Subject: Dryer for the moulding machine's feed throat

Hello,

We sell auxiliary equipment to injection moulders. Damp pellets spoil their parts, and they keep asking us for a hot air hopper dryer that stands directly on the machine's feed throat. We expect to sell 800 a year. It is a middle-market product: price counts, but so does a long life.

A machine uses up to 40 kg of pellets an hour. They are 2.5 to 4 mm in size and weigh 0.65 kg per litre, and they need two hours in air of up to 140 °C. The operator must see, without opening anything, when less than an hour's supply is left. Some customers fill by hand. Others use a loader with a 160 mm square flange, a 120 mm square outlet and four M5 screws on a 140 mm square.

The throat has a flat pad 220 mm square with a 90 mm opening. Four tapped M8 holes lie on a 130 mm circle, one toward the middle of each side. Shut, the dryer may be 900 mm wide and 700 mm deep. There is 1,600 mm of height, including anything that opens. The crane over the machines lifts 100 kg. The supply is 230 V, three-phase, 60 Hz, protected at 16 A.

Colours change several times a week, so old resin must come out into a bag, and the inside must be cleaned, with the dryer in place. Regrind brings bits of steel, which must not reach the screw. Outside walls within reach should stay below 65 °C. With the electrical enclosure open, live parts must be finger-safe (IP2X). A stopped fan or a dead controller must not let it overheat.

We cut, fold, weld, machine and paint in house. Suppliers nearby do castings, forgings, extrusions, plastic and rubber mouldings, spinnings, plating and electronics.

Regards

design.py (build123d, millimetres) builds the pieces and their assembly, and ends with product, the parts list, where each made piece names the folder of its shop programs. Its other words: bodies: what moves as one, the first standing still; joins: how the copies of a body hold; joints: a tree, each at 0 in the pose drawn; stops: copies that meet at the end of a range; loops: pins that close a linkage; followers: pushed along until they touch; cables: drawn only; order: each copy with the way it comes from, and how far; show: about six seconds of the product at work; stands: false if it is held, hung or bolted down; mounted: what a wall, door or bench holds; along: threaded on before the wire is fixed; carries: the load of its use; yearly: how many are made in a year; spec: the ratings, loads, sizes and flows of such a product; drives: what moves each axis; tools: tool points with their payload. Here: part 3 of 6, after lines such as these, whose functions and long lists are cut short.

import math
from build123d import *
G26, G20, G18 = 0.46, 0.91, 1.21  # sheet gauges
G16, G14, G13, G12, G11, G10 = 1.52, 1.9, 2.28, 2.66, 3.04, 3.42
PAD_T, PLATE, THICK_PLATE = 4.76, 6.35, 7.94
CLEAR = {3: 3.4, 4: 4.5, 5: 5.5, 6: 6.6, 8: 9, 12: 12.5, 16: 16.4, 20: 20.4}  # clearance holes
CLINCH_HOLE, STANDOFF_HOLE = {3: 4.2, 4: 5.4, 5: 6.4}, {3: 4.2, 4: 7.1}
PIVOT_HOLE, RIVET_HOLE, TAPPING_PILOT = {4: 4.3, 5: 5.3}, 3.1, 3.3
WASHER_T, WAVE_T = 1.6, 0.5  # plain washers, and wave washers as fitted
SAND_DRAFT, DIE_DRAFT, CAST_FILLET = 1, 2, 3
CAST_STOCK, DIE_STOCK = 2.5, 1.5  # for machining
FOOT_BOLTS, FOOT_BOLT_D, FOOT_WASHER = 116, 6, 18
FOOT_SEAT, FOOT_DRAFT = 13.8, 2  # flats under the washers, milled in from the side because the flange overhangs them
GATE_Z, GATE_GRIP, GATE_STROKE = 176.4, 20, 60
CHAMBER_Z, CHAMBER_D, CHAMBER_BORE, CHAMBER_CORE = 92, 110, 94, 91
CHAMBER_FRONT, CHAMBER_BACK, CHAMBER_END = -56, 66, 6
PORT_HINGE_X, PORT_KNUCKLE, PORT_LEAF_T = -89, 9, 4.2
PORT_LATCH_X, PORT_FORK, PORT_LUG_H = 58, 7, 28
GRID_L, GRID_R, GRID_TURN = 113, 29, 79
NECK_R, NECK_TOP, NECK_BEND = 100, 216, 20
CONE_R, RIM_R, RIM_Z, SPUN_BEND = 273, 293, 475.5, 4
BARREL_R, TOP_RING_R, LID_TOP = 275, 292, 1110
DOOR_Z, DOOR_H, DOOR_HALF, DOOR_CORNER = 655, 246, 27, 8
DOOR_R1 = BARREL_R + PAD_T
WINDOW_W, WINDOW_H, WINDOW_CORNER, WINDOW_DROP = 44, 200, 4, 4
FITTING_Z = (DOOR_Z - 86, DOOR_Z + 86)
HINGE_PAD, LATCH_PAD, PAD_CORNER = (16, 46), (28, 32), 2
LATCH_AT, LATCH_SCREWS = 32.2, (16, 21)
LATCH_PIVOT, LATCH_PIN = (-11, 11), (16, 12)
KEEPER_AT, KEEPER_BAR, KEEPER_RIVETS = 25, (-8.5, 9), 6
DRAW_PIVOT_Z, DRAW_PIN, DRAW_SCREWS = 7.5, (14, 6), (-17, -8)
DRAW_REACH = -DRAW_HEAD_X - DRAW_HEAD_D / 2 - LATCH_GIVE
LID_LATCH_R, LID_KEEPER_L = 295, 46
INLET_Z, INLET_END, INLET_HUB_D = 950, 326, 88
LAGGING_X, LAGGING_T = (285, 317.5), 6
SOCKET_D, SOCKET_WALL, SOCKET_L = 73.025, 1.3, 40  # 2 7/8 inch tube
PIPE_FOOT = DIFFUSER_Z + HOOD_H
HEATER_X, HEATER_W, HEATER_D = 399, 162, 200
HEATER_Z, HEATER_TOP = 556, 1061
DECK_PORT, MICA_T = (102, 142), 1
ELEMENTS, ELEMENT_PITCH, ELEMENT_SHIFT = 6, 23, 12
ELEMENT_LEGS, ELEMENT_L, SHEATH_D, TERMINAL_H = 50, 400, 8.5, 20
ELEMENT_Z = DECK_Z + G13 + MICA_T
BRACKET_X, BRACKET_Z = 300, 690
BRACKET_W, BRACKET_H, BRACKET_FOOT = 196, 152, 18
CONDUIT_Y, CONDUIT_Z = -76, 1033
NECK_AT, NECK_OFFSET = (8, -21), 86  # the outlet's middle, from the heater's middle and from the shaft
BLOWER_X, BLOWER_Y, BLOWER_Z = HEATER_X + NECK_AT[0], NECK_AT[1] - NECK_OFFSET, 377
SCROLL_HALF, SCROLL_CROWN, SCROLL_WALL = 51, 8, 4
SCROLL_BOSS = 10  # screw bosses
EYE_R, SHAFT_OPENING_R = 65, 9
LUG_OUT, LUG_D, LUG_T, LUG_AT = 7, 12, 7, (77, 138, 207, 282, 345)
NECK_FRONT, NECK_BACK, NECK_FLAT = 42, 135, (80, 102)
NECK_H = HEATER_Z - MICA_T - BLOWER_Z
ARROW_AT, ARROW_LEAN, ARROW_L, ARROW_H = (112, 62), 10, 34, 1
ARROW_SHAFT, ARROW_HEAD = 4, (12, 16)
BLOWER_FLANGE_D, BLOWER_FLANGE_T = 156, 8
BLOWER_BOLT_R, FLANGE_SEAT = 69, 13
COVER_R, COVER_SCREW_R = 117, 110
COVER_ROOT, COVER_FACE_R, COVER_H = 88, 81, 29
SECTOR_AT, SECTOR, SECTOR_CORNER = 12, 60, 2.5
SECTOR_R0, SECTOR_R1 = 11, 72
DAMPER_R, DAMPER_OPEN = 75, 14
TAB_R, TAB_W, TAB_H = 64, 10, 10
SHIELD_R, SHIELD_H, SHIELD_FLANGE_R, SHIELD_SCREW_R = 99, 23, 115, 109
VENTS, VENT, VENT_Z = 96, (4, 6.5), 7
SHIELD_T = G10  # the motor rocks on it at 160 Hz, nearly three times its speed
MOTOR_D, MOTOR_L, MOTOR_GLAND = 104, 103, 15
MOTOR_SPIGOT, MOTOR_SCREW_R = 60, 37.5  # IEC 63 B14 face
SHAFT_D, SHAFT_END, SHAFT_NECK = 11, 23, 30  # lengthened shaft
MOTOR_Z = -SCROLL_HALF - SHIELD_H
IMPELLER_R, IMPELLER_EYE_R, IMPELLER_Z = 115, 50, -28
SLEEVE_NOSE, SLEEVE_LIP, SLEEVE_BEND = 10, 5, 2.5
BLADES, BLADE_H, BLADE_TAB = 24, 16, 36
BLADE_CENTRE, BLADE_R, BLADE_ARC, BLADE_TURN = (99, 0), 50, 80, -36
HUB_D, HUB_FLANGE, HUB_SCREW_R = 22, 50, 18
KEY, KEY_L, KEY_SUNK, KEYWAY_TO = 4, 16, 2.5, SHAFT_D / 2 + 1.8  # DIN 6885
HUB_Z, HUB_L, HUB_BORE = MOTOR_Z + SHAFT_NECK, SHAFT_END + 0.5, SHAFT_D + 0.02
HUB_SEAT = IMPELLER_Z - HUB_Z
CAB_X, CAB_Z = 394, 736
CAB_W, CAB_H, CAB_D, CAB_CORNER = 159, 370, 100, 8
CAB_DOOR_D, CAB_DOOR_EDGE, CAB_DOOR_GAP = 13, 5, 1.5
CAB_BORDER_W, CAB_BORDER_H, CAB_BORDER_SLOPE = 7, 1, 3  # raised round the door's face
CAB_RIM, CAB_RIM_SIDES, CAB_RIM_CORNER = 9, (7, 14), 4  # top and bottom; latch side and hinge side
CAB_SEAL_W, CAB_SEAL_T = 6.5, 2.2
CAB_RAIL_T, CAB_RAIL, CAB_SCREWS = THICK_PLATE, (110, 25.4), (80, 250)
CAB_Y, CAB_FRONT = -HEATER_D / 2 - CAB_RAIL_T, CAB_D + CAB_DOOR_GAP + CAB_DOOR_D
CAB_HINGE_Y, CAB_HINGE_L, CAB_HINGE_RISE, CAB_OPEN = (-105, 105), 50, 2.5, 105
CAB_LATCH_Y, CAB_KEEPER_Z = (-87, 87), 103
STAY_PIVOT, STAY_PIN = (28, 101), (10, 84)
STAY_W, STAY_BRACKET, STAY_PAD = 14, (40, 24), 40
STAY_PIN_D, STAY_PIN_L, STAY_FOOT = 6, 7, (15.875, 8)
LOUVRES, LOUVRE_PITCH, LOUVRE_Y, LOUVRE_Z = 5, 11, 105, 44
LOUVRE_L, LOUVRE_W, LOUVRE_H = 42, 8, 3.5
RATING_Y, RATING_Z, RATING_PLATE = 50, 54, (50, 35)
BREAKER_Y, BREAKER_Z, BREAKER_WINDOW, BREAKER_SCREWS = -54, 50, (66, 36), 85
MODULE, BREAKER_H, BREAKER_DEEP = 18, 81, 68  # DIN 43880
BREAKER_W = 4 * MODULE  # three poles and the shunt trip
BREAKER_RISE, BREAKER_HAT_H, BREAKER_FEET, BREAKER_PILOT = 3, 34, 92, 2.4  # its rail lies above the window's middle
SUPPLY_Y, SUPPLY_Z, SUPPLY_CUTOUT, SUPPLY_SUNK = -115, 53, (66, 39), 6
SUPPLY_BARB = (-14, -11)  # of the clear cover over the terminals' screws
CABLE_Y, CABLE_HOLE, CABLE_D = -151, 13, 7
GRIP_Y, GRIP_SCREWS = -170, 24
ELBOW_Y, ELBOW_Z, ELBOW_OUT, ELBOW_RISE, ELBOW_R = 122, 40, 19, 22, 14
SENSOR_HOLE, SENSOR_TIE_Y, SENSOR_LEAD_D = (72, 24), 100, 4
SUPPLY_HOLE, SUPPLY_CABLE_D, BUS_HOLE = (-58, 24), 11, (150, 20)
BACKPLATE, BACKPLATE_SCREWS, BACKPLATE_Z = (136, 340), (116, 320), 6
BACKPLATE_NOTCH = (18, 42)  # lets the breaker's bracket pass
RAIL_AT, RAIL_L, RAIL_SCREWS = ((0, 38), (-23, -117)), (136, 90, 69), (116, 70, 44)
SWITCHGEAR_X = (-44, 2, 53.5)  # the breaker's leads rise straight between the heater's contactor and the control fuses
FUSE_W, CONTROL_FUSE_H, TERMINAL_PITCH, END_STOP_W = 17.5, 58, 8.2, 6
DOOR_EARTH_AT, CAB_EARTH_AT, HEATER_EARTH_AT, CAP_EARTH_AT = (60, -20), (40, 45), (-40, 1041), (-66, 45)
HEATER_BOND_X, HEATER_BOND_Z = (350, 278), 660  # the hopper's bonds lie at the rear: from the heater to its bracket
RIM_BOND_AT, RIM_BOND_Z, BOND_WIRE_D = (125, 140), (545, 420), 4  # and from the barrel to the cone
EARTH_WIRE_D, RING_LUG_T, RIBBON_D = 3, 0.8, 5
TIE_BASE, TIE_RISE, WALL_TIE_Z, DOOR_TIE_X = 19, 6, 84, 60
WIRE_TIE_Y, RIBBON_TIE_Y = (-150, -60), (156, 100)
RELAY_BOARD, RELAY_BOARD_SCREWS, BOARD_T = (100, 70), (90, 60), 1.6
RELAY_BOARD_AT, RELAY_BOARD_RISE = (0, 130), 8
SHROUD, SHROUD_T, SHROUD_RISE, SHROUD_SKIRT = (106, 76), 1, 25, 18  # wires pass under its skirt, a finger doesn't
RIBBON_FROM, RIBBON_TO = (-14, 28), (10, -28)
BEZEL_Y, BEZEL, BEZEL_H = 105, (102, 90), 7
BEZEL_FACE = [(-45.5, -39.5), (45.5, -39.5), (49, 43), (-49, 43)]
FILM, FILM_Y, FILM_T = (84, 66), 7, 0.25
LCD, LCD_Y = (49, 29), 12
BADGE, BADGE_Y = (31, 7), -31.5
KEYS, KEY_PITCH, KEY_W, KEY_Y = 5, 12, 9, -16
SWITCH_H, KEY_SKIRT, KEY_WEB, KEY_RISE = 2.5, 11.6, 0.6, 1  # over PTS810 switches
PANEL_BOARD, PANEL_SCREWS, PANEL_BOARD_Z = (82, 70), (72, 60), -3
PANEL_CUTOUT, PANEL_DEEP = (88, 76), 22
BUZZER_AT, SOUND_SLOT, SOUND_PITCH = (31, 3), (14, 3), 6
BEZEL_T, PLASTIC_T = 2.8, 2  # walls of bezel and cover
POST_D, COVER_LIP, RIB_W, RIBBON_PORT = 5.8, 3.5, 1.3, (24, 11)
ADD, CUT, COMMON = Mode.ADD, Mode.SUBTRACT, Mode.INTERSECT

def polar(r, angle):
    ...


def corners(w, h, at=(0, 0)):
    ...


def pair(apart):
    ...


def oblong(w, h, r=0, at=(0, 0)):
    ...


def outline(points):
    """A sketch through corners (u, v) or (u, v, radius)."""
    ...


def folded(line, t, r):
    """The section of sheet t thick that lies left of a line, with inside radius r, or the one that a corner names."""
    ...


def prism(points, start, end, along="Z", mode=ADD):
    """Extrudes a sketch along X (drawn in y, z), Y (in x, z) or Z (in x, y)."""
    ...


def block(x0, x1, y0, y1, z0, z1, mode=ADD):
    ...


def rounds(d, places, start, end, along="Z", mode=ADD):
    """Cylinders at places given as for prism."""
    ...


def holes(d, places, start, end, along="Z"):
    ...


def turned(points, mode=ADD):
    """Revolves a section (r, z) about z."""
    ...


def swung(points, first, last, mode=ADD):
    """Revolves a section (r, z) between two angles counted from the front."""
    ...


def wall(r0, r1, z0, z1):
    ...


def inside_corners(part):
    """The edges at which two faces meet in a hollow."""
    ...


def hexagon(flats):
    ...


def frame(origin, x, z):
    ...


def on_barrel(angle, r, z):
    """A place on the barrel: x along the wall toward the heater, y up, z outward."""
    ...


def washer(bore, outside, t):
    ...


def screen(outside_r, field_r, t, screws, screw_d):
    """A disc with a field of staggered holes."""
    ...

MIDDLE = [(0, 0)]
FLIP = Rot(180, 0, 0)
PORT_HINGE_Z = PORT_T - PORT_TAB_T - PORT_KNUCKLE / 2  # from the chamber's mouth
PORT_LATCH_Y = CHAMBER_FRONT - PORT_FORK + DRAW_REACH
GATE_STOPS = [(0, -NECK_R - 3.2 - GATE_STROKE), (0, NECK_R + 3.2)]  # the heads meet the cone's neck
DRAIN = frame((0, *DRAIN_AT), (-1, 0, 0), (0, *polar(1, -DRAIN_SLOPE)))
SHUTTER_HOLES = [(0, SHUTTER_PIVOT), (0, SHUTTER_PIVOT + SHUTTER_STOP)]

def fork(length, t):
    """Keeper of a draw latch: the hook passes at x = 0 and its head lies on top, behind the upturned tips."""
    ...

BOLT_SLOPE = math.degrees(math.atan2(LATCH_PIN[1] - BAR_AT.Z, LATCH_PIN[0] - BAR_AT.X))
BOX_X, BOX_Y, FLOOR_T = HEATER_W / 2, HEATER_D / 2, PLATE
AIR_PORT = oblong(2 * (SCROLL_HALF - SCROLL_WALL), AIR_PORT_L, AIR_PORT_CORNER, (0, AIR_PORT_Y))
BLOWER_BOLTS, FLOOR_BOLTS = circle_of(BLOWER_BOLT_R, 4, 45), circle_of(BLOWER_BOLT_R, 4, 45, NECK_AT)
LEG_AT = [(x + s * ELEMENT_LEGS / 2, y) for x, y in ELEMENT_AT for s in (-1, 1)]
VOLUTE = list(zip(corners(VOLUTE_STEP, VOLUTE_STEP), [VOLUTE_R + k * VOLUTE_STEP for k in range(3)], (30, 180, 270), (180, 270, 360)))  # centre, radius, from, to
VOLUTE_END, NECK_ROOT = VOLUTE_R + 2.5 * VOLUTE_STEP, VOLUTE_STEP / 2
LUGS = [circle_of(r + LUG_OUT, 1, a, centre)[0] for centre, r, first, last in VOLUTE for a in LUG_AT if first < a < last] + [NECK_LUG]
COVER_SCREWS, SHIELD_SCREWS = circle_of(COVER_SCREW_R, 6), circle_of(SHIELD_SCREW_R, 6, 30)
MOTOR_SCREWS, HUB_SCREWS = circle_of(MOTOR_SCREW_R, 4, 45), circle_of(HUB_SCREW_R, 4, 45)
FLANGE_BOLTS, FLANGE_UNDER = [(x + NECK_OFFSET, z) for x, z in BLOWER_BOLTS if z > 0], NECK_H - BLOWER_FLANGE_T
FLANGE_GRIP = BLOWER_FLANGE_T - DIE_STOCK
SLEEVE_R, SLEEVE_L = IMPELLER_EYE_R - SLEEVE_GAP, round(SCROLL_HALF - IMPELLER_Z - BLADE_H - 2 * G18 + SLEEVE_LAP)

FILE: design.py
def volute(crown):
    """Three arcs about the corners of a small square; crown(r) is the section of the rim, from the joint to the side."""
    low, high = crown(0)[0][1], crown(0)[-1][1]
    for (x, y), r, first, last in VOLUTE:
        revolve(Pos(x, y) * Rot(0, 0, first) * (Plane.XZ * outline([(0, low), *crown(r), (0, high)])), Axis((x, y, 0), (0, 0, 1)), last - first)
    rounds(2 * IMPELLER_R, MIDDLE, low, high)


def rotation_arrow():
    (wide, long), shaft = ARROW_HEAD, ARROW_SHAFT / 2
    side = [(shaft, 0, 1), (shaft, ARROW_L - long, 1), (wide / 2, ARROW_L - long, 1)]
    return Pos(*ARROW_AT, SCROLL_HALF) * Rot(0, 0, ARROW_LEAN) * outline([*side, (0, ARROW_L, 1), *[(-u, v, r) for u, v, r in side[::-1]]])


def scroll_outside():
    """Half a casing with its outlet neck, flange and lugs, solid; there is stock on its joint face, z = 0, and on the flange."""
    h, low, slope = SCROLL_HALF, -DIE_STOCK, math.tan(math.radians(DIE_DRAFT))
    bead = lambda r: [(r + 2.1, low), (r + 1.8, 2), (r, 4)]
    crown = lambda r: bead(r) + [(r - 1.2, 27, 140), (r - SCROLL_CROWN, h, 3.5)]
    front = [(NECK_FLAT[0], h), (NECK_FRONT + 2, h - 10, 28), (NECK_FRONT, low)]
    root = crown(VOLUTE_END) + [(VOLUTE_END - 2 * SCROLL_CROWN, h)]
    mouth = bead(NECK_BACK) + [(NECK_BACK - 0.6, 14, 100), (NECK_BACK - 4, h - 10, 22), (NECK_FLAT[1], h)]
    rim, top = BLOWER_FLANGE_D / 2, NECK_H + DIE_STOCK
    with BuildPart() as flange:
        prism([(FLANGE_UNDER - rim * slope, low), (top + rim * slope / 2, low), (top, rim), (FLANGE_UNDER, rim)], NECK_OFFSET - rim, NECK_OFFSET + rim, "X")
        rounds(BLOWER_FLANGE_D, [(NECK_OFFSET, 0)], 0, 2 * NECK_H, "Y", COMMON)
    with BuildPart() as part:
        volute(crown)
        loft([Plane.XZ.offset(-y) * outline(rear + front) for y, rear in ((NECK_ROOT, root), (FLANGE_UNDER, mouth))], ruled=True)
        fillet([edge for edge in inside_corners(part.part) if NECK_FRONT < (edge @ 0.5).X < NECK_FLAT[0] and (edge @ 0.5).Y > 0], CAST_FILLET - 1)
        add(flange.part)
        fillet([edge for edge in inside_corners(part.part) if (edge @ 0.5).Y > FLANGE_UNDER - 4], CAST_FILLET)
        ear = outline([(-10, -LUG_D / 2), (LUG_D / 2, -LUG_D / 2, LUG_D / 2), (LUG_D / 2, LUG_D / 2, LUG_D / 2), (-10, LUG_D / 2)])
        for (x, y), a in zip(LUGS, LUG_AT + (0,)):
            extrude(Pos(x, y, LUG_T) * Rot(0, 0, a) * ear, LUG_T - low, dir=(0, 0, -1), taper=-DIE_DRAFT)
        fillet([edge for edge in inside_corners(part.part) if min(math.dist(tuple(edge @ 0.5)[:2], lug) for lug in LUGS) < LUG_D + 2], CAST_FILLET / 2)
        extrude(rotation_arrow(), ARROW_H, taper=30)
    return part.part


def scroll_hollow(screws):
    """The air's way round the impeller to the outlet; the cut-off is where the volute meets the neck's front wall."""
    h, w, low, back, boss = SCROLL_HALF - SCROLL_WALL, SCROLL_WALL, -DIE_STOCK, NECK_BACK - SCROLL_WALL, SCROLL_BOSS / 2
    crown = lambda r: [(r - w, low), (r - w - 1.2, 26.5, 130), (r - SCROLL_CROWN - 3, h, CAST_FILLET)]
    front = [(NECK_FLAT[0] + 0.5, h), (NECK_FRONT + w + 2, h - 9, 24), (NECK_FRONT + w, low)]
    root = crown(VOLUTE_END) + [(VOLUTE_END - 2 * SCROLL_CROWN, h)]
    mouth = [(back, low), (back - 0.6, 14, 96), (back - 4, h - 9, 18), (NECK_FLAT[1] - 0.5, h)]
    with BuildPart() as pad:
        turned([(0, -w), (boss - 0.5, -w), (boss, 0, 2), (boss + 2, 0), (boss + 2, w), (0, w)])
    with BuildPart() as part:
        volute(crown)
        loft([Plane.XZ.offset(-y) * outline(rear + front) for y, rear in ((NECK_ROOT, root), (FLANGE_UNDER, mouth), (NECK_H + 10, mouth))], ruled=True)
        with Locations(*[(x, y, h) for x, y in screws]):
            add(pad.part, mode=CUT)
    return part.part


def flange_seat(x):
    return oblong(FLANGE_SEAT + 9, 10, 5, (x, NECK_H - FLANGE_GRIP - 5))


def scroll_half(opening_r, screws, lug_hole):
    with BuildPart() as part:
        add(scroll_outside())
        add(scroll_hollow(screws), mode=CUT)
        holes(2 * opening_r, MIDDLE, 0, SCROLL_HALF)
        block(-NECK_H, NECK_H, -NECK_H, NECK_H, 0, NECK_H, COMMON)
        for x, z in FLANGE_BOLTS:
            prism(flange_seat(x), z - FLANGE_SEAT / 2, NECK_H, mode=CUT)
        holes(4, screws, SCROLL_HALF - 2 * SCROLL_WALL, SCROLL_HALF)
        holes(lug_hole, LUGS, 0, LUG_T)
        holes(CLEAR[6], FLANGE_BOLTS, FLANGE_UNDER, NECK_H, "Y")
    return part.part


def make_inlet_scroll():
    return scroll_half(EYE_R, COVER_SCREWS, CLEAR[4])


def make_motor_scroll():
    half = scroll_half(SHAFT_OPENING_R, SHIELD_SCREWS, 4)
    with BuildPart() as part:
        mirror(half, Plane.XY)
    return part.part


def make_blower_gasket():
    """Keeps the heater's heat out of the casing."""
    with BuildPart() as part:
        rounds(BLOWER_FLANGE_D, MIDDLE, 0, MICA_T)
        prism(AIR_PORT, 0, MICA_T, mode=CUT)
        holes(CLEAR[6], BLOWER_BOLTS, 0, MICA_T)
    return part.part


def sector(first, last, r0, r1, z0, z1, mode):
    swung(wall(r0, r1, z0, z1), first + 90, last + 90, mode)


COVER = folded([(0, COVER_H - 2 * G18), (COVER_FACE_R - G18, COVER_H - 2 * G18, 2.5), (COVER_ROOT - G18, 0, 5), (COVER_R, 0)], G18, 3)


def cover_window(k):
    with BuildSketch() as window:
        Circle(SECTOR_R1)
        Circle(SECTOR_R0, mode=CUT)
        add(outline([(0, 0), *[polar(2 * SECTOR_R1, SECTOR_AT + 120 * k + a) for a in (0, SECTOR)]]), mode=COMMON)
        fillet(window.vertices(), SECTOR_CORNER)
    return window.face()

def make_inlet_cover():
    with BuildPart() as part:
        turned(COVER)
        extrude([cover_window(k) for k in range(3)], COVER_H, dir=(0, 0, 1), mode=CUT)
        holes(CLEAR[4], COVER_SCREWS + MIDDLE, 0, COVER_H)
    return part.part


def make_damper():
    """Three vanes; the finger tab is bent up from the edge that lies along x."""
    with BuildPart() as part:
        rounds(2 * SECTOR_R0 + 2, MIDDLE, 0, G18)
        for k in range(3):
            sector(120 * k, 120 * k + SECTOR, SECTOR_R0, DAMPER_R, 0, G18, ADD)
        prism(folded([(-2 * G18, TAB_H), (-2 * G18, 0), (1, 0)], G18, G18), TAB_R - TAB_W / 2, TAB_R + TAB_W / 2, "X")
        holes(PIVOT_HOLE[4], MIDDLE, 0, G18)
    return part.part


def make_inlet_screen():
    return screen(COVER_R - 0.5, EYE_R - 3, G18, COVER_SCREWS, CLEAR[4])


SLEEVE = folded([(SLEEVE_R - SLEEVE_LIP, 0), (SLEEVE_R, 0), (SLEEVE_R, SLEEVE_NOSE, NECK_BEND), (EYE_R - 0.5, SLEEVE_L - SLEEVE_NOSE / 2, NECK_BEND), (EYE_R - 0.5, SLEEVE_L)], G18, SLEEVE_BEND)


def make_inlet_sleeve():
    """A funnel, welded to the screen; it leads the air into the impeller's eye, and keeps the volute's air from flowing back to it."""
    with BuildPart() as part:
        turned(SLEEVE)
    return part.part


def make_motor_shield():
    """The motor's face plate; a vented ring stands it off the casing."""
    with BuildPart() as part:
        turned(wall(MOTOR_SPIGOT / 2 + 0.1, SHIELD_R - G16 - 0.1, 0, SHIELD_T))
        holes(CLEAR[5], MOTOR_SCREWS, 0, SHIELD_T)
    return part.part


def make_vent_ring():
    """The air that leaks out round the shaft cools the motor's face and leaves through these slots."""
    with BuildPart() as slot:
        prism(oblong(*VENT, VENT[0] / 2, (0, VENT_Z)), -SHIELD_R - 1, G16 + 1 - SHIELD_R, "Y")
    with BuildPart() as part:
        swung(wall(SHIELD_R - G16, SHIELD_R, 0, SHIELD_H - G16), -180, 180)
        with PolarLocations(0, VENTS, 180 / VENTS):
            add(slot.part, mode=CUT)
    return part.part


def make_shield_flange():
    with BuildPart() as part:
        turned(wall(SHIELD_R - 2 * G18, SHIELD_FLANGE_R, 0, G16))
        holes(CLEAR[4], SHIELD_SCREWS, 0, G16)
    return part.part


def make_motor_case():
    r = MOTOR_D / 2
    with BuildPart() as part:
        turned([(0, -MOTOR_L), (r, -MOTOR_L, 8), (r, 0), (MOTOR_SPIGOT / 2, 0), (MOTOR_SPIGOT / 2, 2.5), (7.05, 2.5), (7.05, -24), (28, -24), (28, -72), (7.05, -72), (7.05, -92), (0, -92)])
        rounds(15, [(0, -MOTOR_GLAND)], r - 3, r + 14, "Y")  # cable gland
        holes(5, MOTOR_SCREWS, -10, 0)
    return part.part


def key_shape(grow=0):
    return oblong(KEY + grow, KEY_L + grow, (KEY + grow) / 2)


def make_motor_shaft():
    r, end = SHAFT_D / 2, SHAFT_NECK + SHAFT_END
    with BuildPart() as part:
        turned([(0, -91.9), (7, -91.9), (7, -71.9), (27.7, -71.9), (27.7, -24.1), (7, -24.1), (7, SHAFT_NECK), (r, SHAFT_NECK), (r, end - 0.5), (r - 0.5, end), (2, end), (2, end - 10), (0, end - 10)])
        prism([(u, v + end - SHAFT_END / 2, c) for u, v, c in key_shape()], r - KEY_SUNK, r, "X", CUT)
    return part.part


def make_key():
    with BuildPart() as part:
        prism(key_shape(), 0, KEY, "X")
    return part.part


def make_impeller_hub():
    r = HUB_BORE / 2
    with BuildPart() as part:
        turned([(r, 0), (HUB_FLANGE / 2, 0), (HUB_FLANGE / 2, HUB_SEAT), (HUB_D / 2, HUB_SEAT), (HUB_D / 2, HUB_L), (r, HUB_L)])
        block(0, KEYWAY_TO, -KEY / 2, KEY / 2, 0, HUB_L, CUT)  # keyed hub 11
        holes(4, HUB_SCREWS, 0, HUB_SEAT)
    return part.part


def make_hub_washer():
    return washer(CLEAR[4], HUB_D - 2, G13)


def blade_section(arc, t):
    """A strip t thick on the blade's arc, about the arc's centre; it bulges toward -y."""
    arcs = [Edge.make_three_point_arc(*[polar(r, k * arc / 2 - 90) for k in (-1, 0, 1)]) for r in (BLADE_R - t / 2, BLADE_R + t / 2)]
    return Face(Wire([arcs[0], Edge.make_line(arcs[0] @ 1, arcs[1] @ 1), arcs[1], Edge.make_line(arcs[1] @ 0, arcs[0] @ 0)]))


BLADE_AT = [Rot(0, 0, 360 * k / BLADES) * Pos(*BLADE_CENTRE) * Rot(0, 0, BLADE_TURN) for k in range(BLADES)]


def blade_slots():
    slot = blade_section(2 * math.degrees(math.asin(BLADE_TAB / (2 * BLADE_R - G18))) + 1, G18 + 0.15)
    extrude([place * slot for place in BLADE_AT], G18, dir=(0, 0, 1), mode=CUT)


def make_impeller_disc():
    with BuildPart() as part:
        turned(wall(HUB_D / 2 + 0.05, IMPELLER_R, 0, G18))
        blade_slots()
        holes(CLEAR[4], HUB_SCREWS, 0, G18)
    return part.part


def make_impeller_ring():
    with BuildPart() as part:
        turned(wall(IMPELLER_EYE_R, IMPELLER_R, 0, G18))
        blade_slots()
    return part.part


def make_impeller_blade():
    with BuildPart() as part:
        extrude(Pos(0, 0, -G18) * blade_section(BLADE_ARC, G18), BLADE_H + 2 * G18, dir=(0, 0, 1))
        for x, z in corners(BLADE_TAB + BLADE_R, BLADE_H + G18, (0, BLADE_H / 2)):
            prism(oblong(BLADE_R, G18, 0, (x, z)), -2 * BLADE_R, 0, "Y", CUT)
    return part.part


# ---------------------------------------------------------------- control cabinet

CAB_LATCH_Z = CAB_KEEPER_Z + G14 - DRAW_REACH
KEY_AT = [((k - (KEYS - 1) / 2) * KEY_PITCH, KEY_Y) for k in range(KEYS)]
PANEL_ROOM = BEZEL_H - BEZEL_T - PANEL_BOARD_Z  # between the display board and the bezel
PANEL_OPENING = oblong(*PANEL_CUTOUT, 2, (0, BEZEL_Y))
CAB_HINGE_AT = Vector(CAB_W / 2 + CAB_HINGE_RISE, CAB_D + CAB_DOOR_GAP / 2)
STAY_SHUT, STAY_OUT = [Vector(STAY_PIN) - CAB_HINGE_AT - (Vector(STAY_PIVOT) - CAB_HINGE_AT).rotate(Axis.Z, -a) for a in (0, CAB_OPEN)]  # from pivot to pin
CAB_WINDOWS = (BREAKER_WINDOW, (BREAKER_Y, BREAKER_Z)), (SUPPLY_CUTOUT, (SUPPLY_Y, SUPPLY_Z))
RAIL_HOLES = [(x + u, y) for (x, y), w in zip(RAIL_AT, RAIL_SCREWS) for u, _ in pair(w)]
CAB_SCREW_HOLES = [(y, z + s * w / 2) for y, z, w in ((BREAKER_Y, BREAKER_Z, BREAKER_SCREWS), (GRIP_Y, SUPPLY_Z, GRIP_SCREWS)) for s in (-1, 1)]
BREAKER_RAIL_HOLES = [(x, BREAKER_RISE) for x, _ in pair(RAIL_SCREWS[2])]


def cabinet_side(s):
    """Half of the walls, butt-welded to the other half at top and bottom."""
    x, y = s * CAB_W / 2, s * CAB_H / 2
    prism(folded([(0, -y), (x, -y), (x, y), (0, y)], G18, CAB_CORNER - G18), 0, CAB_D)


def louvre():
    """A hood on the plane x = 0, open downward."""
    w, l, h = LOUVRE_W / 2, LOUVRE_L / 2, LOUVRE_H
    with BuildPart() as part:
        prism([(0, -w), (h, -w), (0, w)], -l, l)
        prism([(0, -l), (h, h - l), (h, l - h), (0, l)], -w, w, "Y", COMMON)
    return part.part


def cabinet_right_wall():
    x = CAB_W / 2
    with BuildPart() as part:
        cabinet_side(1)
        for (w, h), at in CAB_WINDOWS:
            prism(oblong(h, w, 0, at), x - G18, x, "X", CUT)
        holes(CABLE_HOLE, [(CABLE_Y, SUPPLY_Z)], x - G18, x, "X")
        holes(CLEAR[3], CAB_SCREW_HOLES, x - G18, x, "X")
    return part.part


def make_cabinet_right():
    hood = louvre()
    with BuildPart() as part:
        add(cabinet_right_wall())
        for face, mode in ((CAB_W / 2, ADD), (CAB_W / 2 - G18, CUT)):
            with Locations(*[(face, LOUVRE_Y + k * LOUVRE_PITCH, LOUVRE_Z) for k in range(LOUVRES)]):
                add(hood, mode=mode)
    return part.part


def make_cabinet_left():
    x = -CAB_W / 2
    with BuildPart() as part:
        cabinet_side(-1)
        holes(CLEAR[16], [(ELBOW_Y, ELBOW_Z)], x, x + G18, "X")
        holes(CLEAR[20], [SUPPLY_HOLE], x, x + G18, "X")
        holes(CABLE_HOLE, [SENSOR_HOLE, BUS_HOLE], x, x + G18, "X")
        holes(CLINCH_HOLE[3], [(y, CAB_LATCH_Z - d) for y in CAB_LATCH_Y for d in DRAW_SCREWS], x, x + G18, "X")
    return part.part


def cabinet_outline(inset):
    return oblong(CAB_W - 2 * inset, CAB_H - 2 * inset, CAB_CORNER - inset)


def make_cabinet_back():
    with BuildPart() as part:
        prism(cabinet_outline(G18), 0, G16)
        holes(CLEAR[5], corners(*CAB_SCREWS), 0, G16)
        holes(STANDOFF_HOLE[4], corners(*BACKPLATE_SCREWS), 0, G16)
    return part.part


def cabinet_mouth(ends, left, right):
    return oblong(CAB_W - left - right, CAB_H - 2 * ends, CAB_RIM_CORNER, ((left - right) / 2, 0))


def make_cabinet_rim():
    """Welded into the mouth: it stiffens the walls at the hinges and carries the seal."""
    with BuildPart() as part:
        prism(cabinet_outline(G18), 0, G13)
        prism(cabinet_mouth(CAB_RIM, *CAB_RIM_SIDES), 0, G13, mode=CUT)
    return part.part


def cabinet_pan(inset, deep):
    with BuildPart() as part:
        prism(cabinet_outline(inset), -deep, CAB_BORDER_H - inset)
        fillet(part.edges().group_by(Axis.Z)[-1], CAB_DOOR_EDGE - inset)
        edge = CAB_BORDER_W - inset * math.tan(math.atan2(CAB_BORDER_H, CAB_BORDER_SLOPE) / 2)
        tub((CAB_W, CAB_H), (-inset, edge + CAB_BORDER_SLOPE, CAB_DOOR_EDGE - CAB_BORDER_SLOPE), (CAB_BORDER_H - inset, edge, CAB_DOOR_EDGE), mode=CUT)
    return part.part


def make_cabinet_door():
    """A shallow pressed pan with a raised border; its face is z = 0."""
    outside, room = cabinet_pan(0, CAB_DOOR_D), cabinet_pan(G18, CAB_DOOR_D)
    with BuildPart() as part:
        add(outside)
        add(room, mode=CUT)
        prism(PANEL_OPENING, -G18, 0, mode=CUT)
    return part.part


def make_cabinet_seal():
    with BuildPart() as part:
        prism(cabinet_outline(0), 0, CAB_SEAL_T)  # the door squeezes it by a third
        prism(cabinet_mouth(*[CAB_SEAL_W] * 3), 0, CAB_SEAL_T, mode=CUT)
    return part.part


def make_cabinet_hinge(fixed):
    """Weld-on lift-off hinge, about its pin: the lower half carries the pin."""
    s = 1 if fixed else -1
    with BuildPart() as part:
        block(s * 0.8, s * 8, 0, -s * CAB_HINGE_L / 2, -CAB_HINGE_RISE, 1 - CAB_HINGE_RISE)
        rounds(4.8, MIDDLE, *sorted((0, -s * CAB_HINGE_L / 2)), "Y")
        rounds(3 if fixed else 3.1, MIDDLE, 0, 12 if fixed else 13, "Y", ADD if fixed else CUT)
    return part.part


def make_cabinet_keeper():
    return fork(DRAW_PIN[1], G14)


def make_stay_bracket():
    """Welded inside the door; the stay's pivot is its origin."""
    back, (w, h) = CAB_FRONT - G18 - STAY_PIVOT[1], STAY_BRACKET
    with BuildPart() as part:
        prism(folded([(-back, h), (-back, 0), (STAY_W / 2, 0)], G13, G13), -w / 2, w / 2, "X")
    return part.part


def make_door_stay():
    """Its slot drops over the pin as the door is hung, and ends the door's swing."""
    w, slot = STAY_W, STAY_PIN_D + 0.6
    first, last = abs(STAY_SHUT) - slot, abs(STAY_OUT) + STAY_PIN_D / 2
    with BuildPart() as part:
        prism(oblong(last + w, w, w / 2, (last / 2, 0)), 0, G14)
        prism(oblong(last - first, slot, slot / 2, ((first + last) / 2, 0)), 0, G14, mode=CUT)
        holes(PIVOT_HOLE[5], MIDDLE, 0, G14)
    return part.part


def make_stay_pad():
    """Welded to the floor and against the rim: it spreads the stay's pull."""
    with BuildPart() as part:
        prism(oblong(STAY_PAD, 2 * (CAB_D - G13 - STAY_PIN[1]), PAD_CORNER), 0, G11)
    return part.part


def make_stay_pin():
    r, (foot, high) = STAY_PIN_D / 2, STAY_FOOT
    with BuildPart() as part:
        turned([(0, 0), (foot / 2, 0), (foot / 2, high), (r, high), (r, high + STAY_PIN_L - 1), (r - 1, high + STAY_PIN_L), (0, high + STAY_PIN_L)])
    return part.part


def make_backplate():
    with BuildPart() as part:
        prism(oblong(*BACKPLATE, 4), 0, G14)
        prism(oblong(2 * BACKPLATE_NOTCH[0], BACKPLATE_NOTCH[1], 4, (BACKPLATE[0] / 2, BREAKER_Y)), 0, G14, mode=CUT)
        holes(CLEAR[4], corners(*BACKPLATE_SCREWS), 0, G14)
        holes(CLINCH_HOLE[4], RAIL_HOLES, 0, G14)
        holes(STANDOFF_HOLE[3], corners(*RELAY_BOARD_SCREWS, RELAY_BOARD_AT), 0, G14)
    return part.part


def make_breaker_bracket():
    """A hat whose feet lie on z = 0, the cabinet's wall."""
    x, foot = BREAKER_W / 2 + 0.5, BREAKER_FEET / 2
    with BuildPart() as part:
        prism(folded([(foot, 0), (x, 0), (x, -BREAKER_DEEP), (-x, -BREAKER_DEEP), (-x, 0), (-foot, 0)], G16, G16), -BREAKER_HAT_H / 2, BREAKER_HAT_H / 2, "Y")
        holes(BREAKER_PILOT, pair(BREAKER_SCREWS), -G16, 0)
        holes(CLINCH_HOLE[4], BREAKER_RAIL_HOLES, -BREAKER_DEEP - G16, -BREAKER_DEEP)
    return part.part


def din_rail(length, screws=0):
    with BuildPart() as part:
        prism(folded([(-17.5, 6.5), (-13.5, 6.5), (-13.5, 0), (13.5, 0), (13.5, 6.5), (17.5, 6.5)], 1, 0.8), -length / 2, length / 2, "X")
        if screws:
            holes(CLEAR[4], [(s * screws / 2, 0) for s in (-1, 1)], 0, 1)
    return part.part


def rail_device(width, high, shoulder, top, poles, nose=45):
    """Switchgear that clips on a DIN rail whose back is z = 0, with its terminal screws' wells."""
    prism(oblong(width, high), 4.5, shoulder)
    prism(oblong(width, nose), shoulder, top)
    prism([(-17.5, 4.5), (-16.9, 6), (-16.9, 6.5), (-17.5, 6.5), (-17.5, 7.5), (17.5, 7.5), (17.5, 6.5), (16.9, 6.5), (16.9, 6), (17.5, 4.5)], -width, width, "X", CUT)
    holes(min(7, width - 2), [(x, s * (high + nose) / 4) for x in poles for s in (-1, 1)], shoulder - 4, shoulder)


MODULES = *BREAKER_POLES, SHUNT_TRIP = [(k - 1.5) * MODULE for k in range(4)]
CONTACTOR_POLES, TOGGLE_AT, TOGGLE_W, RESET_AT = (-16, -6, 4), (-11, BREAKER_DEEP - 3), 10, (SHUNT_TRIP, 10)


def make_breaker():
    well = BREAKER_WINDOW[0] / 2
    with BuildPart() as part:
        rail_device(BREAKER_W, BREAKER_H, 50, BREAKER_DEEP, MODULES)
        holes(15, [TOGGLE_AT], -well, well, "X")
        block(-well, well, TOGGLE_AT[0] - 9, TOGGLE_AT[0] + 9, TOGGLE_AT[1], BREAKER_DEEP, CUT)
        holes(3.1, [TOGGLE_AT], -well - 2, well + 2, "X")
        prism(oblong(TOGGLE_W, 7, 1, RESET_AT), BREAKER_DEEP, BREAKER_DEEP + 2)  # the trip's reset button
    return part.part


def make_breaker_toggle():
    """About its pivot, pointing along z."""
    pivot, w = BREAKER_WINDOW[0] / 2 + 1.9, TOGGLE_W / 2
    with BuildPart() as part:
        rounds(3, MIDDLE, -pivot, pivot, "X")
        for x in MODULES:
            rounds(14, MIDDLE, x - w, x + w, "X")
            block(x - w, x + w, -2.5, 2.5, 0, 10)
        prism(oblong(6, 5, 1.5, (0, 10.5)), -SHUNT_TRIP - w, SHUNT_TRIP + w, "X")
    return part.part


def make_contactor():
    with BuildPart() as part:
        rail_device(45, 77, 58, 78, CONTACTOR_POLES + (15,))
    return part.part


def make_overload_relay():
    """Plugs into the underside of its contactor."""
    with BuildPart() as part:
        block(-22.5, 22.5, -50, 0, 10, 58)
        block(-22.5, 22.5, -34, 0, 58, 76)
        holes(7, [(x, -42) for x in CONTACTOR_POLES + (15,)], 54, 58)
    return part.part


def fuse_poles(count):
    return [(k - (count - 1) / 2) * FUSE_W for k in range(count)]


def fuse_holder(count):
    with BuildPart() as part:
        rail_device(count * FUSE_W, 77, 45, 62, fuse_poles(count))
    return part.part


def make_control_fuses():
    with BuildPart() as part:
        rail_device(2 * TERMINAL_PITCH, CONTROL_FUSE_H, 45, 76, [x for x, _ in pair(TERMINAL_PITCH)], 38)
    return part.part


def make_terminal():
    with BuildPart() as part:
        rail_device(8, 44, 38, 46, (0,), 16)
    return part.part


def make_end_stop():
    with BuildPart() as part:
        rail_device(END_STOP_W, 44, 26, 35, (0,), 16)
    return part.part


SUPPLY_POLES = (-22.5, -7.5, 7.5, 22.5)
SUPPLY_SCREWS = [(x, 12.5) for x in SUPPLY_POLES]


def make_supply_terminals():
    """A recessed block that snaps into the wall, whose outside is z = 0. All cores enter from behind, and are clamped from the front."""
    w, h = SUPPLY_CUTOUT
    with BuildPart() as part:
        prism([(-36, h / 2 + 3), (-36, 4 - h / 2), (-31, -3 - h / 2), (31, -3 - h / 2), (36, 4 - h / 2), (36, h / 2 + 3)], 0, 1.5)
        prism(oblong(w - 0.2, h - 0.2), -26, 0)
        prism([(-w / 2 - 0.5, -G18), (w / 2 + 0.5, -G18), (w / 2 - 0.2, -6), (0.2 - w / 2, -6)], -6, 6, "Y")
        prism(oblong(w - 4, h - 4, 2), -24, 1.5, mode=CUT)
        block(2 - w / 2, w / 2 - 2, 6, h / 2 - 2, -24, -SUPPLY_SUNK)
        for x in SUPPLY_POLES[1:]:
            block(x - 8.25, x - 6.75, 2 - h / 2, 6, -24, -2 * SUPPLY_SUNK)  # barriers between the poles
        holes(5, SUPPLY_SCREWS, -SUPPLY_SUNK - 10, -SUPPLY_SUNK)
        for x, _ in pair(w - 4):
            prism(oblong(1.6, 5.4, 0, (x, 2.5)), SUPPLY_BARB[0] - 0.2, SUPPLY_BARB[1], mode=CUT)
    return part.part


def make_supply_cover():
    """Clips into the recess and keeps fingers off the screws."""
    (x, y), (tip, barb), t = [v / 2 - 2.2 for v in SUPPLY_CUTOUT], SUPPLY_BARB, 1.2
    with BuildPart() as part:
        prism(oblong(2 * x, 2 * y, 2), -t, 0)
        block(-3, 3, -y, 1.5 - y, -t, 0, CUT)  # for the screwdriver that lifts it
        block(2 * t - x, x - 2 * t, 6, 6 + t, -SUPPLY_SUNK, -t)
        for s in (-1, 1):
            prism([(s * u, z) for u, z in ((x, -t), (x, barb), (x + 0.8, barb), (x - 0.2, tip), (x - t, tip), (x - t, -t))], 0, 5, "Y")
    return part.part


def grommet(cable):
    r, bore = CABLE_HOLE / 2, cable / 2
    with BuildPart() as part:
        turned([(bore, -G18 - 1.5), (r + 1.5, -G18 - 1.5), (r + 1.5, -G18), (r, -G18), (r, 0), (r + 1.5, 0), (r + 1.5, 1.2, 0.8), (bore, 1.2)])
    return part.part


def make_supply_gland():
    """Seals and anchors the supply cable."""
    with BuildPart() as part:
        turned([(0, -8), (10, -8), (10, 16), (11.5, 16), (11.5, 23, 5), (0, 23)])
        for z0, z1 in ((0, 5), (8, 16)):
            prism(hexagon(24), z0, z1)
        holes(SUPPLY_CABLE_D, MIDDLE, -8, 23)
    return part.part


def make_cable_grip():
    """Anchors the blower's cable behind its grommet."""
    up = CABLE_Y - GRIP_Y
    with BuildPart() as part:
        prism(oblong(GRIP_SCREWS + 8, 8, 2), -12, 0)
        prism(oblong(14, up + 7, 3, (0, (up + 7) / 2)), -12, -3)
        holes(CABLE_D - 0.2, [(0, up)], -12, 0)
        holes(2.3, pair(GRIP_SCREWS), -12, 0)
    return part.part


def make_ring_lug():
    with BuildPart() as part:
        prism([(-4.5, -4.5, 4.5), (4.5, -4.5, 4.5), (4.5, 3), (2.5, 6), (2.5, 12), (-2.5, 12), (-2.5, 6), (-4.5, 3)], 0, RING_LUG_T)
        holes(4.3, MIDDLE, 0, RING_LUG_T)
    return part.part


def tie_mount(cable):
    """An adhesive base with its tie drawn tight round a cable that runs along y."""
    with BuildPart() as part:
        prism(oblong(TIE_BASE, TIE_BASE, 2), 0, 1.5)
        prism([(-5, 1.5), (5, 1.5), (3, TIE_RISE - cable / 2 - 0.3), (-3, TIE_RISE - cable / 2 - 0.3)], -4, 4, "Y")
        rounds(cable + 2, [(0, TIE_RISE)], -1.25, 1.25, "Y")
        holes(cable, [(0, TIE_RISE)], -4, 4, "Y")
    return part.part


def make_rating_plate():
    with BuildPart() as part:
        prism(oblong(*RATING_PLATE, 2), 0, G26)
    return part.part


def tub(size, *levels, mode=ADD):
    """A loft through rounded oblongs, each given as (z, inset from the size, corner radius)."""
    loft([Pos(0, 0, z) * outline(oblong(size[0] - 2 * inset, size[1] - 2 * inset, r)) for z, inset, r in levels], ruled=True, mode=mode)


def bezel_shape(inset):
    """An oblong rim that slopes up to a face which narrows downward."""
    face = [(x - math.copysign(inset / 2, x), y - math.copysign(inset / 2, y), 4 - inset / 2) for x, y in BEZEL_FACE]
    rims = [Pos(0, 0, z) * outline(oblong(BEZEL[0] - 2 * (inset + draft), BEZEL[1] - 2 * (inset + draft), 3 - inset / 2)) for z, draft in ((0, 0), (3 - inset / 2, 0.1))]
    with BuildPart() as part:
        loft(rims + [Pos(0, 0, BEZEL_H - inset) * outline(face)], ruled=True)
        fillet(part.edges().group_by(Axis.Z)[-1], 1)
    return part.part


def make_bezel():
    """z = 0 lies on the cabinet's door."""
    outside, room, under, root = bezel_shape(0), bezel_shape(BEZEL_T), BEZEL_H - BEZEL_T, BEZEL_T / 4
    with BuildPart() as post:
        turned([(0, PANEL_BOARD_Z), (POST_D / 2, PANEL_BOARD_Z), (POST_D / 2 + 0.1, under, root), (POST_D / 2 + 1, under), (POST_D / 2 + 1, under + 1), (0, under + 1)])
    with BuildPart() as pilot:
        turned([(0, PANEL_BOARD_Z), (1.2, PANEL_BOARD_Z), (1.1, under + 0.7, root), (0, under + 0.7)])
    with BuildPart() as part:
        add(outside)
        add(room, mode=CUT)
        fillet(inside_corners(part.part), root)
        with Locations(*corners(*PANEL_SCREWS)):
            add(post.part)
            add(pilot.part, mode=CUT)
        prism(oblong(FILM[0] + 0.4, FILM[1] + 0.4, 1, (0, FILM_Y)), BEZEL_H - FILM_T, BEZEL_H, mode=CUT)
        prism(oblong(LCD[0] + 0.6, LCD[1] + 0.6, 0.5, (0, LCD_Y)), under, BEZEL_H, mode=CUT)
        for at in KEY_AT:
            prism(oblong(KEY_W + 0.5, KEY_W + 0.5, 2, at), under, BEZEL_H, mode=CUT)
        with BuildSketch(Plane((0, BADGE_Y, BEZEL_H))):
            Ellipse(BADGE[0] / 2, BADGE[1] / 2)
        extrude(amount=-FILM_T, mode=CUT)
    return part.part


def make_face_film():
    with BuildPart() as part:
        prism(oblong(*FILM, 1, (0, FILM_Y)), 0, FILM_T)
        prism(oblong(*LCD, 0.5, (0, LCD_Y)), 0, FILM_T, mode=CUT)
        for at in KEY_AT:
            prism(oblong(KEY_W + 0.5, KEY_W + 0.5, 2, at), 0, FILM_T, mode=CUT)
    return part.part


def make_panel_key():
    """A rubber key whose thin skirt stands on the board and springs it back; its plunger lies over the switch."""
    skirt, top = (KEY_SKIRT, KEY_SKIRT), PANEL_ROOM + BEZEL_T + KEY_RISE
    with BuildPart() as part:
        tub(skirt, (0, 0, 2.5), (PANEL_ROOM, 0.4, 2.5))
        tub((KEY_W, KEY_W), (PANEL_ROOM, 0, 1.8), (top, 0.05, 1.8))
        fillet(part.edges().group_by(Axis.Z)[-1], 0.6)
        tub(skirt, (0, KEY_WEB, 2), (PANEL_ROOM - KEY_WEB, KEY_WEB + 0.4, 2), mode=CUT)
        turned([(0, SWITCH_H + 0.3), (1.5, SWITCH_H + 0.3), (2, PANEL_ROOM), (0, PANEL_ROOM)])
    return part.part


def make_display():
    with BuildPart() as part:
        prism(oblong(LCD[0] + 7, LCD[1] + 7), 0, PANEL_ROOM - 0.2)
        prism(oblong(*LCD), PANEL_ROOM - 0.2, PANEL_ROOM + BEZEL_T - 0.6)
    return part.part


def circuit_board(size, screws):
    with BuildPart() as part:
        prism(oblong(*size), 0, BOARD_T)
        holes(3.2, corners(*screws), 0, BOARD_T)
    return part.part


def make_display_board():
    return circuit_board(PANEL_BOARD, PANEL_SCREWS)


def make_relay_board():
    return circuit_board(RELAY_BOARD, RELAY_BOARD_SCREWS)


def make_shroud_spacer():
    with BuildPart() as part:
        prism(hexagon(5.5), 0, SHROUD_RISE)
        rounds(3, MIDDLE, -6, 0)
        holes(3, MIDDLE, SHROUD_RISE - 8, SHROUD_RISE)
    return part.part


def make_board_shroud():
    """Covers the relay board's mains parts. The switchgear is finger-safe as sold, so nothing live can be touched behind the door: IP2X."""
    (x, y), t, bend = [v / 2 for v in SHROUD], SHROUD_T, 2.5 * SHROUD_T
    with BuildPart() as part:
        prism(folded([(x, -SHROUD_SKIRT), (x, 0), (-x, 0), (-x, -SHROUD_SKIRT)], t, bend - t), bend - y, y - bend, "Y")
        prism(folded([(y, -SHROUD_SKIRT), (y, 0), (-y, 0), (-y, -SHROUD_SKIRT)], t, bend - t), bend - x, x - bend, "X")
        holes(CLEAR[3], corners(*RELAY_BOARD_SCREWS), -t, 0)
        prism(oblong(*RIBBON_PORT, 2, RIBBON_FROM), -t, 0, mode=CUT)
    return part.part


def make_controller_cover():
    """Its mouth locates in the door's cut-out; its lip clamps the door against the bezel, and its posts the board."""
    t, floor, board = PLASTIC_T, PLASTIC_T - PANEL_DEEP, PANEL_BOARD_Z - BOARD_T
    rib = [(s * w / 2, z) for s, w, z in ((-1, RIB_W + 0.2, floor - 1), (1, RIB_W + 0.2, floor - 1), (1, RIB_W - 0.1, floor + 5 * t), (-1, RIB_W - 0.1, floor + 5 * t))]
    with BuildPart() as part:
        tub(PANEL_CUTOUT, (-PANEL_DEEP, 0.6, 3), (-G18, 0.2, 3), (0, 0.25, 3))
        fillet(part.edges().group_by(Axis.Z)[0], t)
        tub(PANEL_CUTOUT, (-G18 - t, -COVER_LIP, 5), (-G18, -COVER_LIP - 0.05, 5))
        fillet([edge for edge in inside_corners(part.part) if (edge @ 0).Z < -t], t / 2)
        with BuildPart(mode=CUT) as room:
            tub(PANEL_CUTOUT, (floor, t + 0.6, 1), (0, t + 0.2, 1))
            fillet(room.edges().group_by(Axis.Z)[0], t / 4)
        for x, y in corners(*PANEL_SCREWS):
            with Locations((x, y, floor)):
                Cone(3.5, 3.2, board - floor, align=(Align.CENTER, Align.CENTER, Align.MIN))
            prism([(x + u, z) for u, z in rib], *sorted((y, math.copysign(PANEL_CUTOUT[1] / 2 - t, y))), "Y")
            with Locations((x, y, -PANEL_DEEP)):
                Cone(CLEAR[3] / 2, CLEAR[3] / 2 + 0.25, PANEL_DEEP, align=(Align.CENTER, Align.CENTER, Align.MIN), mode=CUT)
        fillet(inside_corners(part.part), t / 4)
        prism(oblong(*RIBBON_PORT, 2, RIBBON_TO), -PANEL_DEEP, floor, mode=CUT)
        for k in (-1, 0, 1):
            prism(oblong(*SOUND_SLOT, 1, (BUZZER_AT[0], BUZZER_AT[1] + k * SOUND_PITCH)), -PANEL_DEEP, floor, mode=CUT)
    return part.part


# ---------------------------------------------------------------- places

def spots(base, points, z=0, turn=Pos()):
    return [base * Pos(x, y, z) * turn for x, y in points]


def right_wall(y, z=SUPPLY_Z):
    """A place on the outside of the cabinet's right wall: x to the rear, y up."""
    return CAB * frame((CAB_W / 2, y, z), (0, 0, -1), (1, 0, 0))


def cabinet_floor(x, z):
    """A place on the inside of the cabinet's floor: y to the rear, z up."""
    return CAB * frame((x, G18 - CAB_H / 2, z), (1, 0, 0), (0, 1, 0))


SHUTTER, SHUTTER_STOP_AT = spots(DRAIN, SHUTTER_HOLES)
PORT = frame((0, CHAMBER_FRONT, CHAMBER_Z), (1, 0, 0), (0, -1, 0))
PORT_HINGE = PORT * Pos(PORT_HINGE_X, 0, PORT_HINGE_Z)
GRID = PORT * Pos(0, -0.25, CHAMBER_FRONT - CHAMBER_BACK + CHAMBER_END + GRID_L)
WINDOW_Z = DOOR_Z - WINDOW_DROP
SOCKET_BOLT = on_barrel(0, SOCKET_D / 2, PIPE_FOOT + SOCKET_L / 2)
LATCHES = [on_barrel(LATCH_AT, BARREL_R + PAD_T, z) for z in FITTING_Z]
LATCH_PINS = [p * Pos(LATCH_PIN[0], 0, LATCH_PIN[1]) * Rot(0, -BOLT_SLOPE, 0) for p in LATCHES]
KEEPERS = [on_barrel(KEEPER_AT, DOOR_R1, z) for z in FITTING_Z]
LID, INLET, BRACKET = Pos(0, 0, LID_TOP), Pos(0, 0, INLET_Z), on_barrel(90, BRACKET_X, BRACKET_Z)
HEATER, ELEMENT = Pos(HEATER_X, 0, HEATER_Z), Pos(HEATER_X, 0, ELEMENT_Z)
LINKS = spots(ELEMENT, [(ELEMENT_LEGS / 2, k * 2 * ELEMENT_PITCH) for k in (-1, 0, 1)], TERMINAL_H, Rot(0, 0, math.degrees(math.atan2(ELEMENT_PITCH, 2 * ELEMENT_SHIFT))))
ELEMENT_LUGS = spots(ELEMENT, LEG_AT[::2], TERMINAL_H, Rot(0, 0, 90))

FITTING = frame((HEATER_X - BOX_X, CONDUIT_Y, CONDUIT_Z), (0, -1, 0), (-1, 0, 0))
BLOWER = frame((BLOWER_X, BLOWER_Y, BLOWER_Z), (0, 1, 0), (1, 0, 0))
MOTOR, COVER_FACE = BLOWER * Pos(0, 0, MOTOR_Z), BLOWER * Pos(0, 0, SCROLL_HALF + COVER_H)
CAB = frame((CAB_X, CAB_Y, CAB_Z), (1, 0, 0), (0, -1, 0))
ELBOW = CAB * frame((-CAB_W / 2, ELBOW_Y, ELBOW_Z), (0, 0, 1), (-1, 0, 0))
SENSOR_ENTRY = CAB * frame((-CAB_W / 2, *SENSOR_HOLE), (0, 0, 1), (-1, 0, 0))
SUPPLY_ENTRY, BUS_ENTRY = [CAB * frame((-CAB_W / 2, *at), (0, 0, 1), (-1, 0, 0)) for at in (SUPPLY_HOLE, BUS_HOLE)]
SENSOR_TIE = SENSOR_ENTRY * Pos(0, SENSOR_TIE_Y - SENSOR_HOLE[0], -G18) * Rot(0, 180, 0)
CAB_HINGES = [right_wall(y, CAB_HINGE_AT.Y) * Pos(0, 0, CAB_HINGE_RISE) for y in CAB_HINGE_Y]
GEAR, PANEL = CAB * Pos(0, 0, BACKPLATE_Z + G14), CAB * Pos(0, BEZEL_Y, CAB_FRONT)
STAY = cabinet_floor(*STAY_PIVOT) * Pos(0, 0, G11 + STAY_FOOT[1])
LAGGING = frame((LAGGING_X[0], 0, INLET_Z), (0, -1, 0), (1, 0, 0))
DOOR_INSIDE = CAB * Pos(0, 0, CAB_FRONT - G18)
CONE_FLARE = (CONE_R - NECK_R) / (RIM_Z - NECK_TOP)
EARTHS = DOOR_EARTH, CAB_EARTH, HEATER_EARTH, CAP_EARTH, HEATER_BOND, BRACKET_BOND, RIM_BOND, CONE_BOND = [
    DOOR_INSIDE * Pos(*DOOR_EARTH_AT) * FLIP,
    cabinet_floor(*CAB_EARTH_AT) * Rot(0, 0, 90),
    frame((HEATER_X - BOX_X + G14, *HEATER_EARTH_AT), (0, 0, 1), (1, 0, 0)),
    Pos(HEATER_X, 0, HEATER_TOP - G18) * Pos(*CAP_EARTH_AT) * FLIP,
    *[frame((x, y, HEATER_BOND_Z), (1, 0, 0), (0, 1, 0)) for x, y in zip(HEATER_BOND_X, (BOX_Y, BRACKET_W / 2))],
    on_barrel(RIM_BOND_AT[0], BARREL_R, RIM_BOND_Z[0]) * Rot(0, 0, -90),
    on_barrel(RIM_BOND_AT[1], NECK_R + (RIM_BOND_Z[1] - NECK_TOP) * CONE_FLARE, RIM_BOND_Z[1]) * Rot(math.degrees(math.atan(CONE_FLARE)), 0, 0)]
WIRE_TIES, RIBBON_TIES = [[right_wall(wall_y, WALL_TIE_Z) * Pos(0, 0, -G18) * FLIP, DOOR_INSIDE * Pos(DOOR_TIE_X, door_y) * FLIP] for wall_y, door_y in (WIRE_TIE_Y, RIBBON_TIE_Y)]
RAILS = spots(GEAR, RAIL_AT)
BLOWER_CONTACTOR, HEATER_CONTACTOR, FUSE = spots(RAILS[0], [(x, 0) for x in SWITCHGEAR_X])
OVERLOAD = BLOWER_CONTACTOR * Pos(0, -38.5)
BLOWER_FUSE = RAILS[1] * Pos(-1.5 * TERMINAL_PITCH, 0)
TERMINALS = spots(RAILS[1], [(1.5 * FUSE_W + TERMINAL_PITCH * k, 0) for k in (-1, 0, 1)])
RELAYS = CAB * Pos(*RELAY_BOARD_AT, BACKPLATE_Z + RELAY_BOARD_RISE)
BREAKER_WALL = right_wall(BREAKER_Y, BREAKER_Z)
BREAKER = BREAKER_WALL * Pos(0, BREAKER_RISE, -G18 - BREAKER_DEEP)
TOGGLE = BREAKER * Pos(0, *TOGGLE_AT) * Rot(30, 0, 0)
DRAW_LATCHES = [
    frame((PORT_LATCH_X, PORT_LATCH_Y, CHAMBER_Z), (0, 1, 0), (1, 0, 0)),
    frame((-LID_LATCH_R, 0, LID_TOP + G14 - DRAW_REACH), (0, 0, -1), (-1, 0, 0)),
    *[CAB * frame((-CAB_W / 2, y, CAB_LATCH_Z), (0, 0, -1), (-1, 0, 0)) for y in CAB_LATCH_Y]]

AT = {
    # base
    "Throat plate": [Pos()],
    "Base": [Pos()],
    "Foot washer": spots(Pos(), corners(FOOT_BOLTS, FOOT_BOLTS), FOOT_SEAT),
    "Foot bolt": spots(Pos(), corners(FOOT_BOLTS, FOOT_BOLTS), FOOT_SEAT + WASHER_T),
    "Drain shutter": [SHUTTER],
    "Shutter stud": [SHUTTER * Pos(0, 0, 10)],
    "Shutter spring": [SHUTTER * Pos(0, 0, G14)],
    "Shutter nut": [SHUTTER * Pos(0, 0, G14 + WAVE_T)],
    "Shutter pin": [SHUTTER_STOP_AT * Pos(0, 0, -8)],
    "Slide gate": [Pos(0, 0, GATE_Z)],
    "Gate stop": spots(Pos(), GATE_STOPS, GATE_Z + G11),
    "Gate stop nut": spots(Pos(), GATE_STOPS, GATE_Z, FLIP),
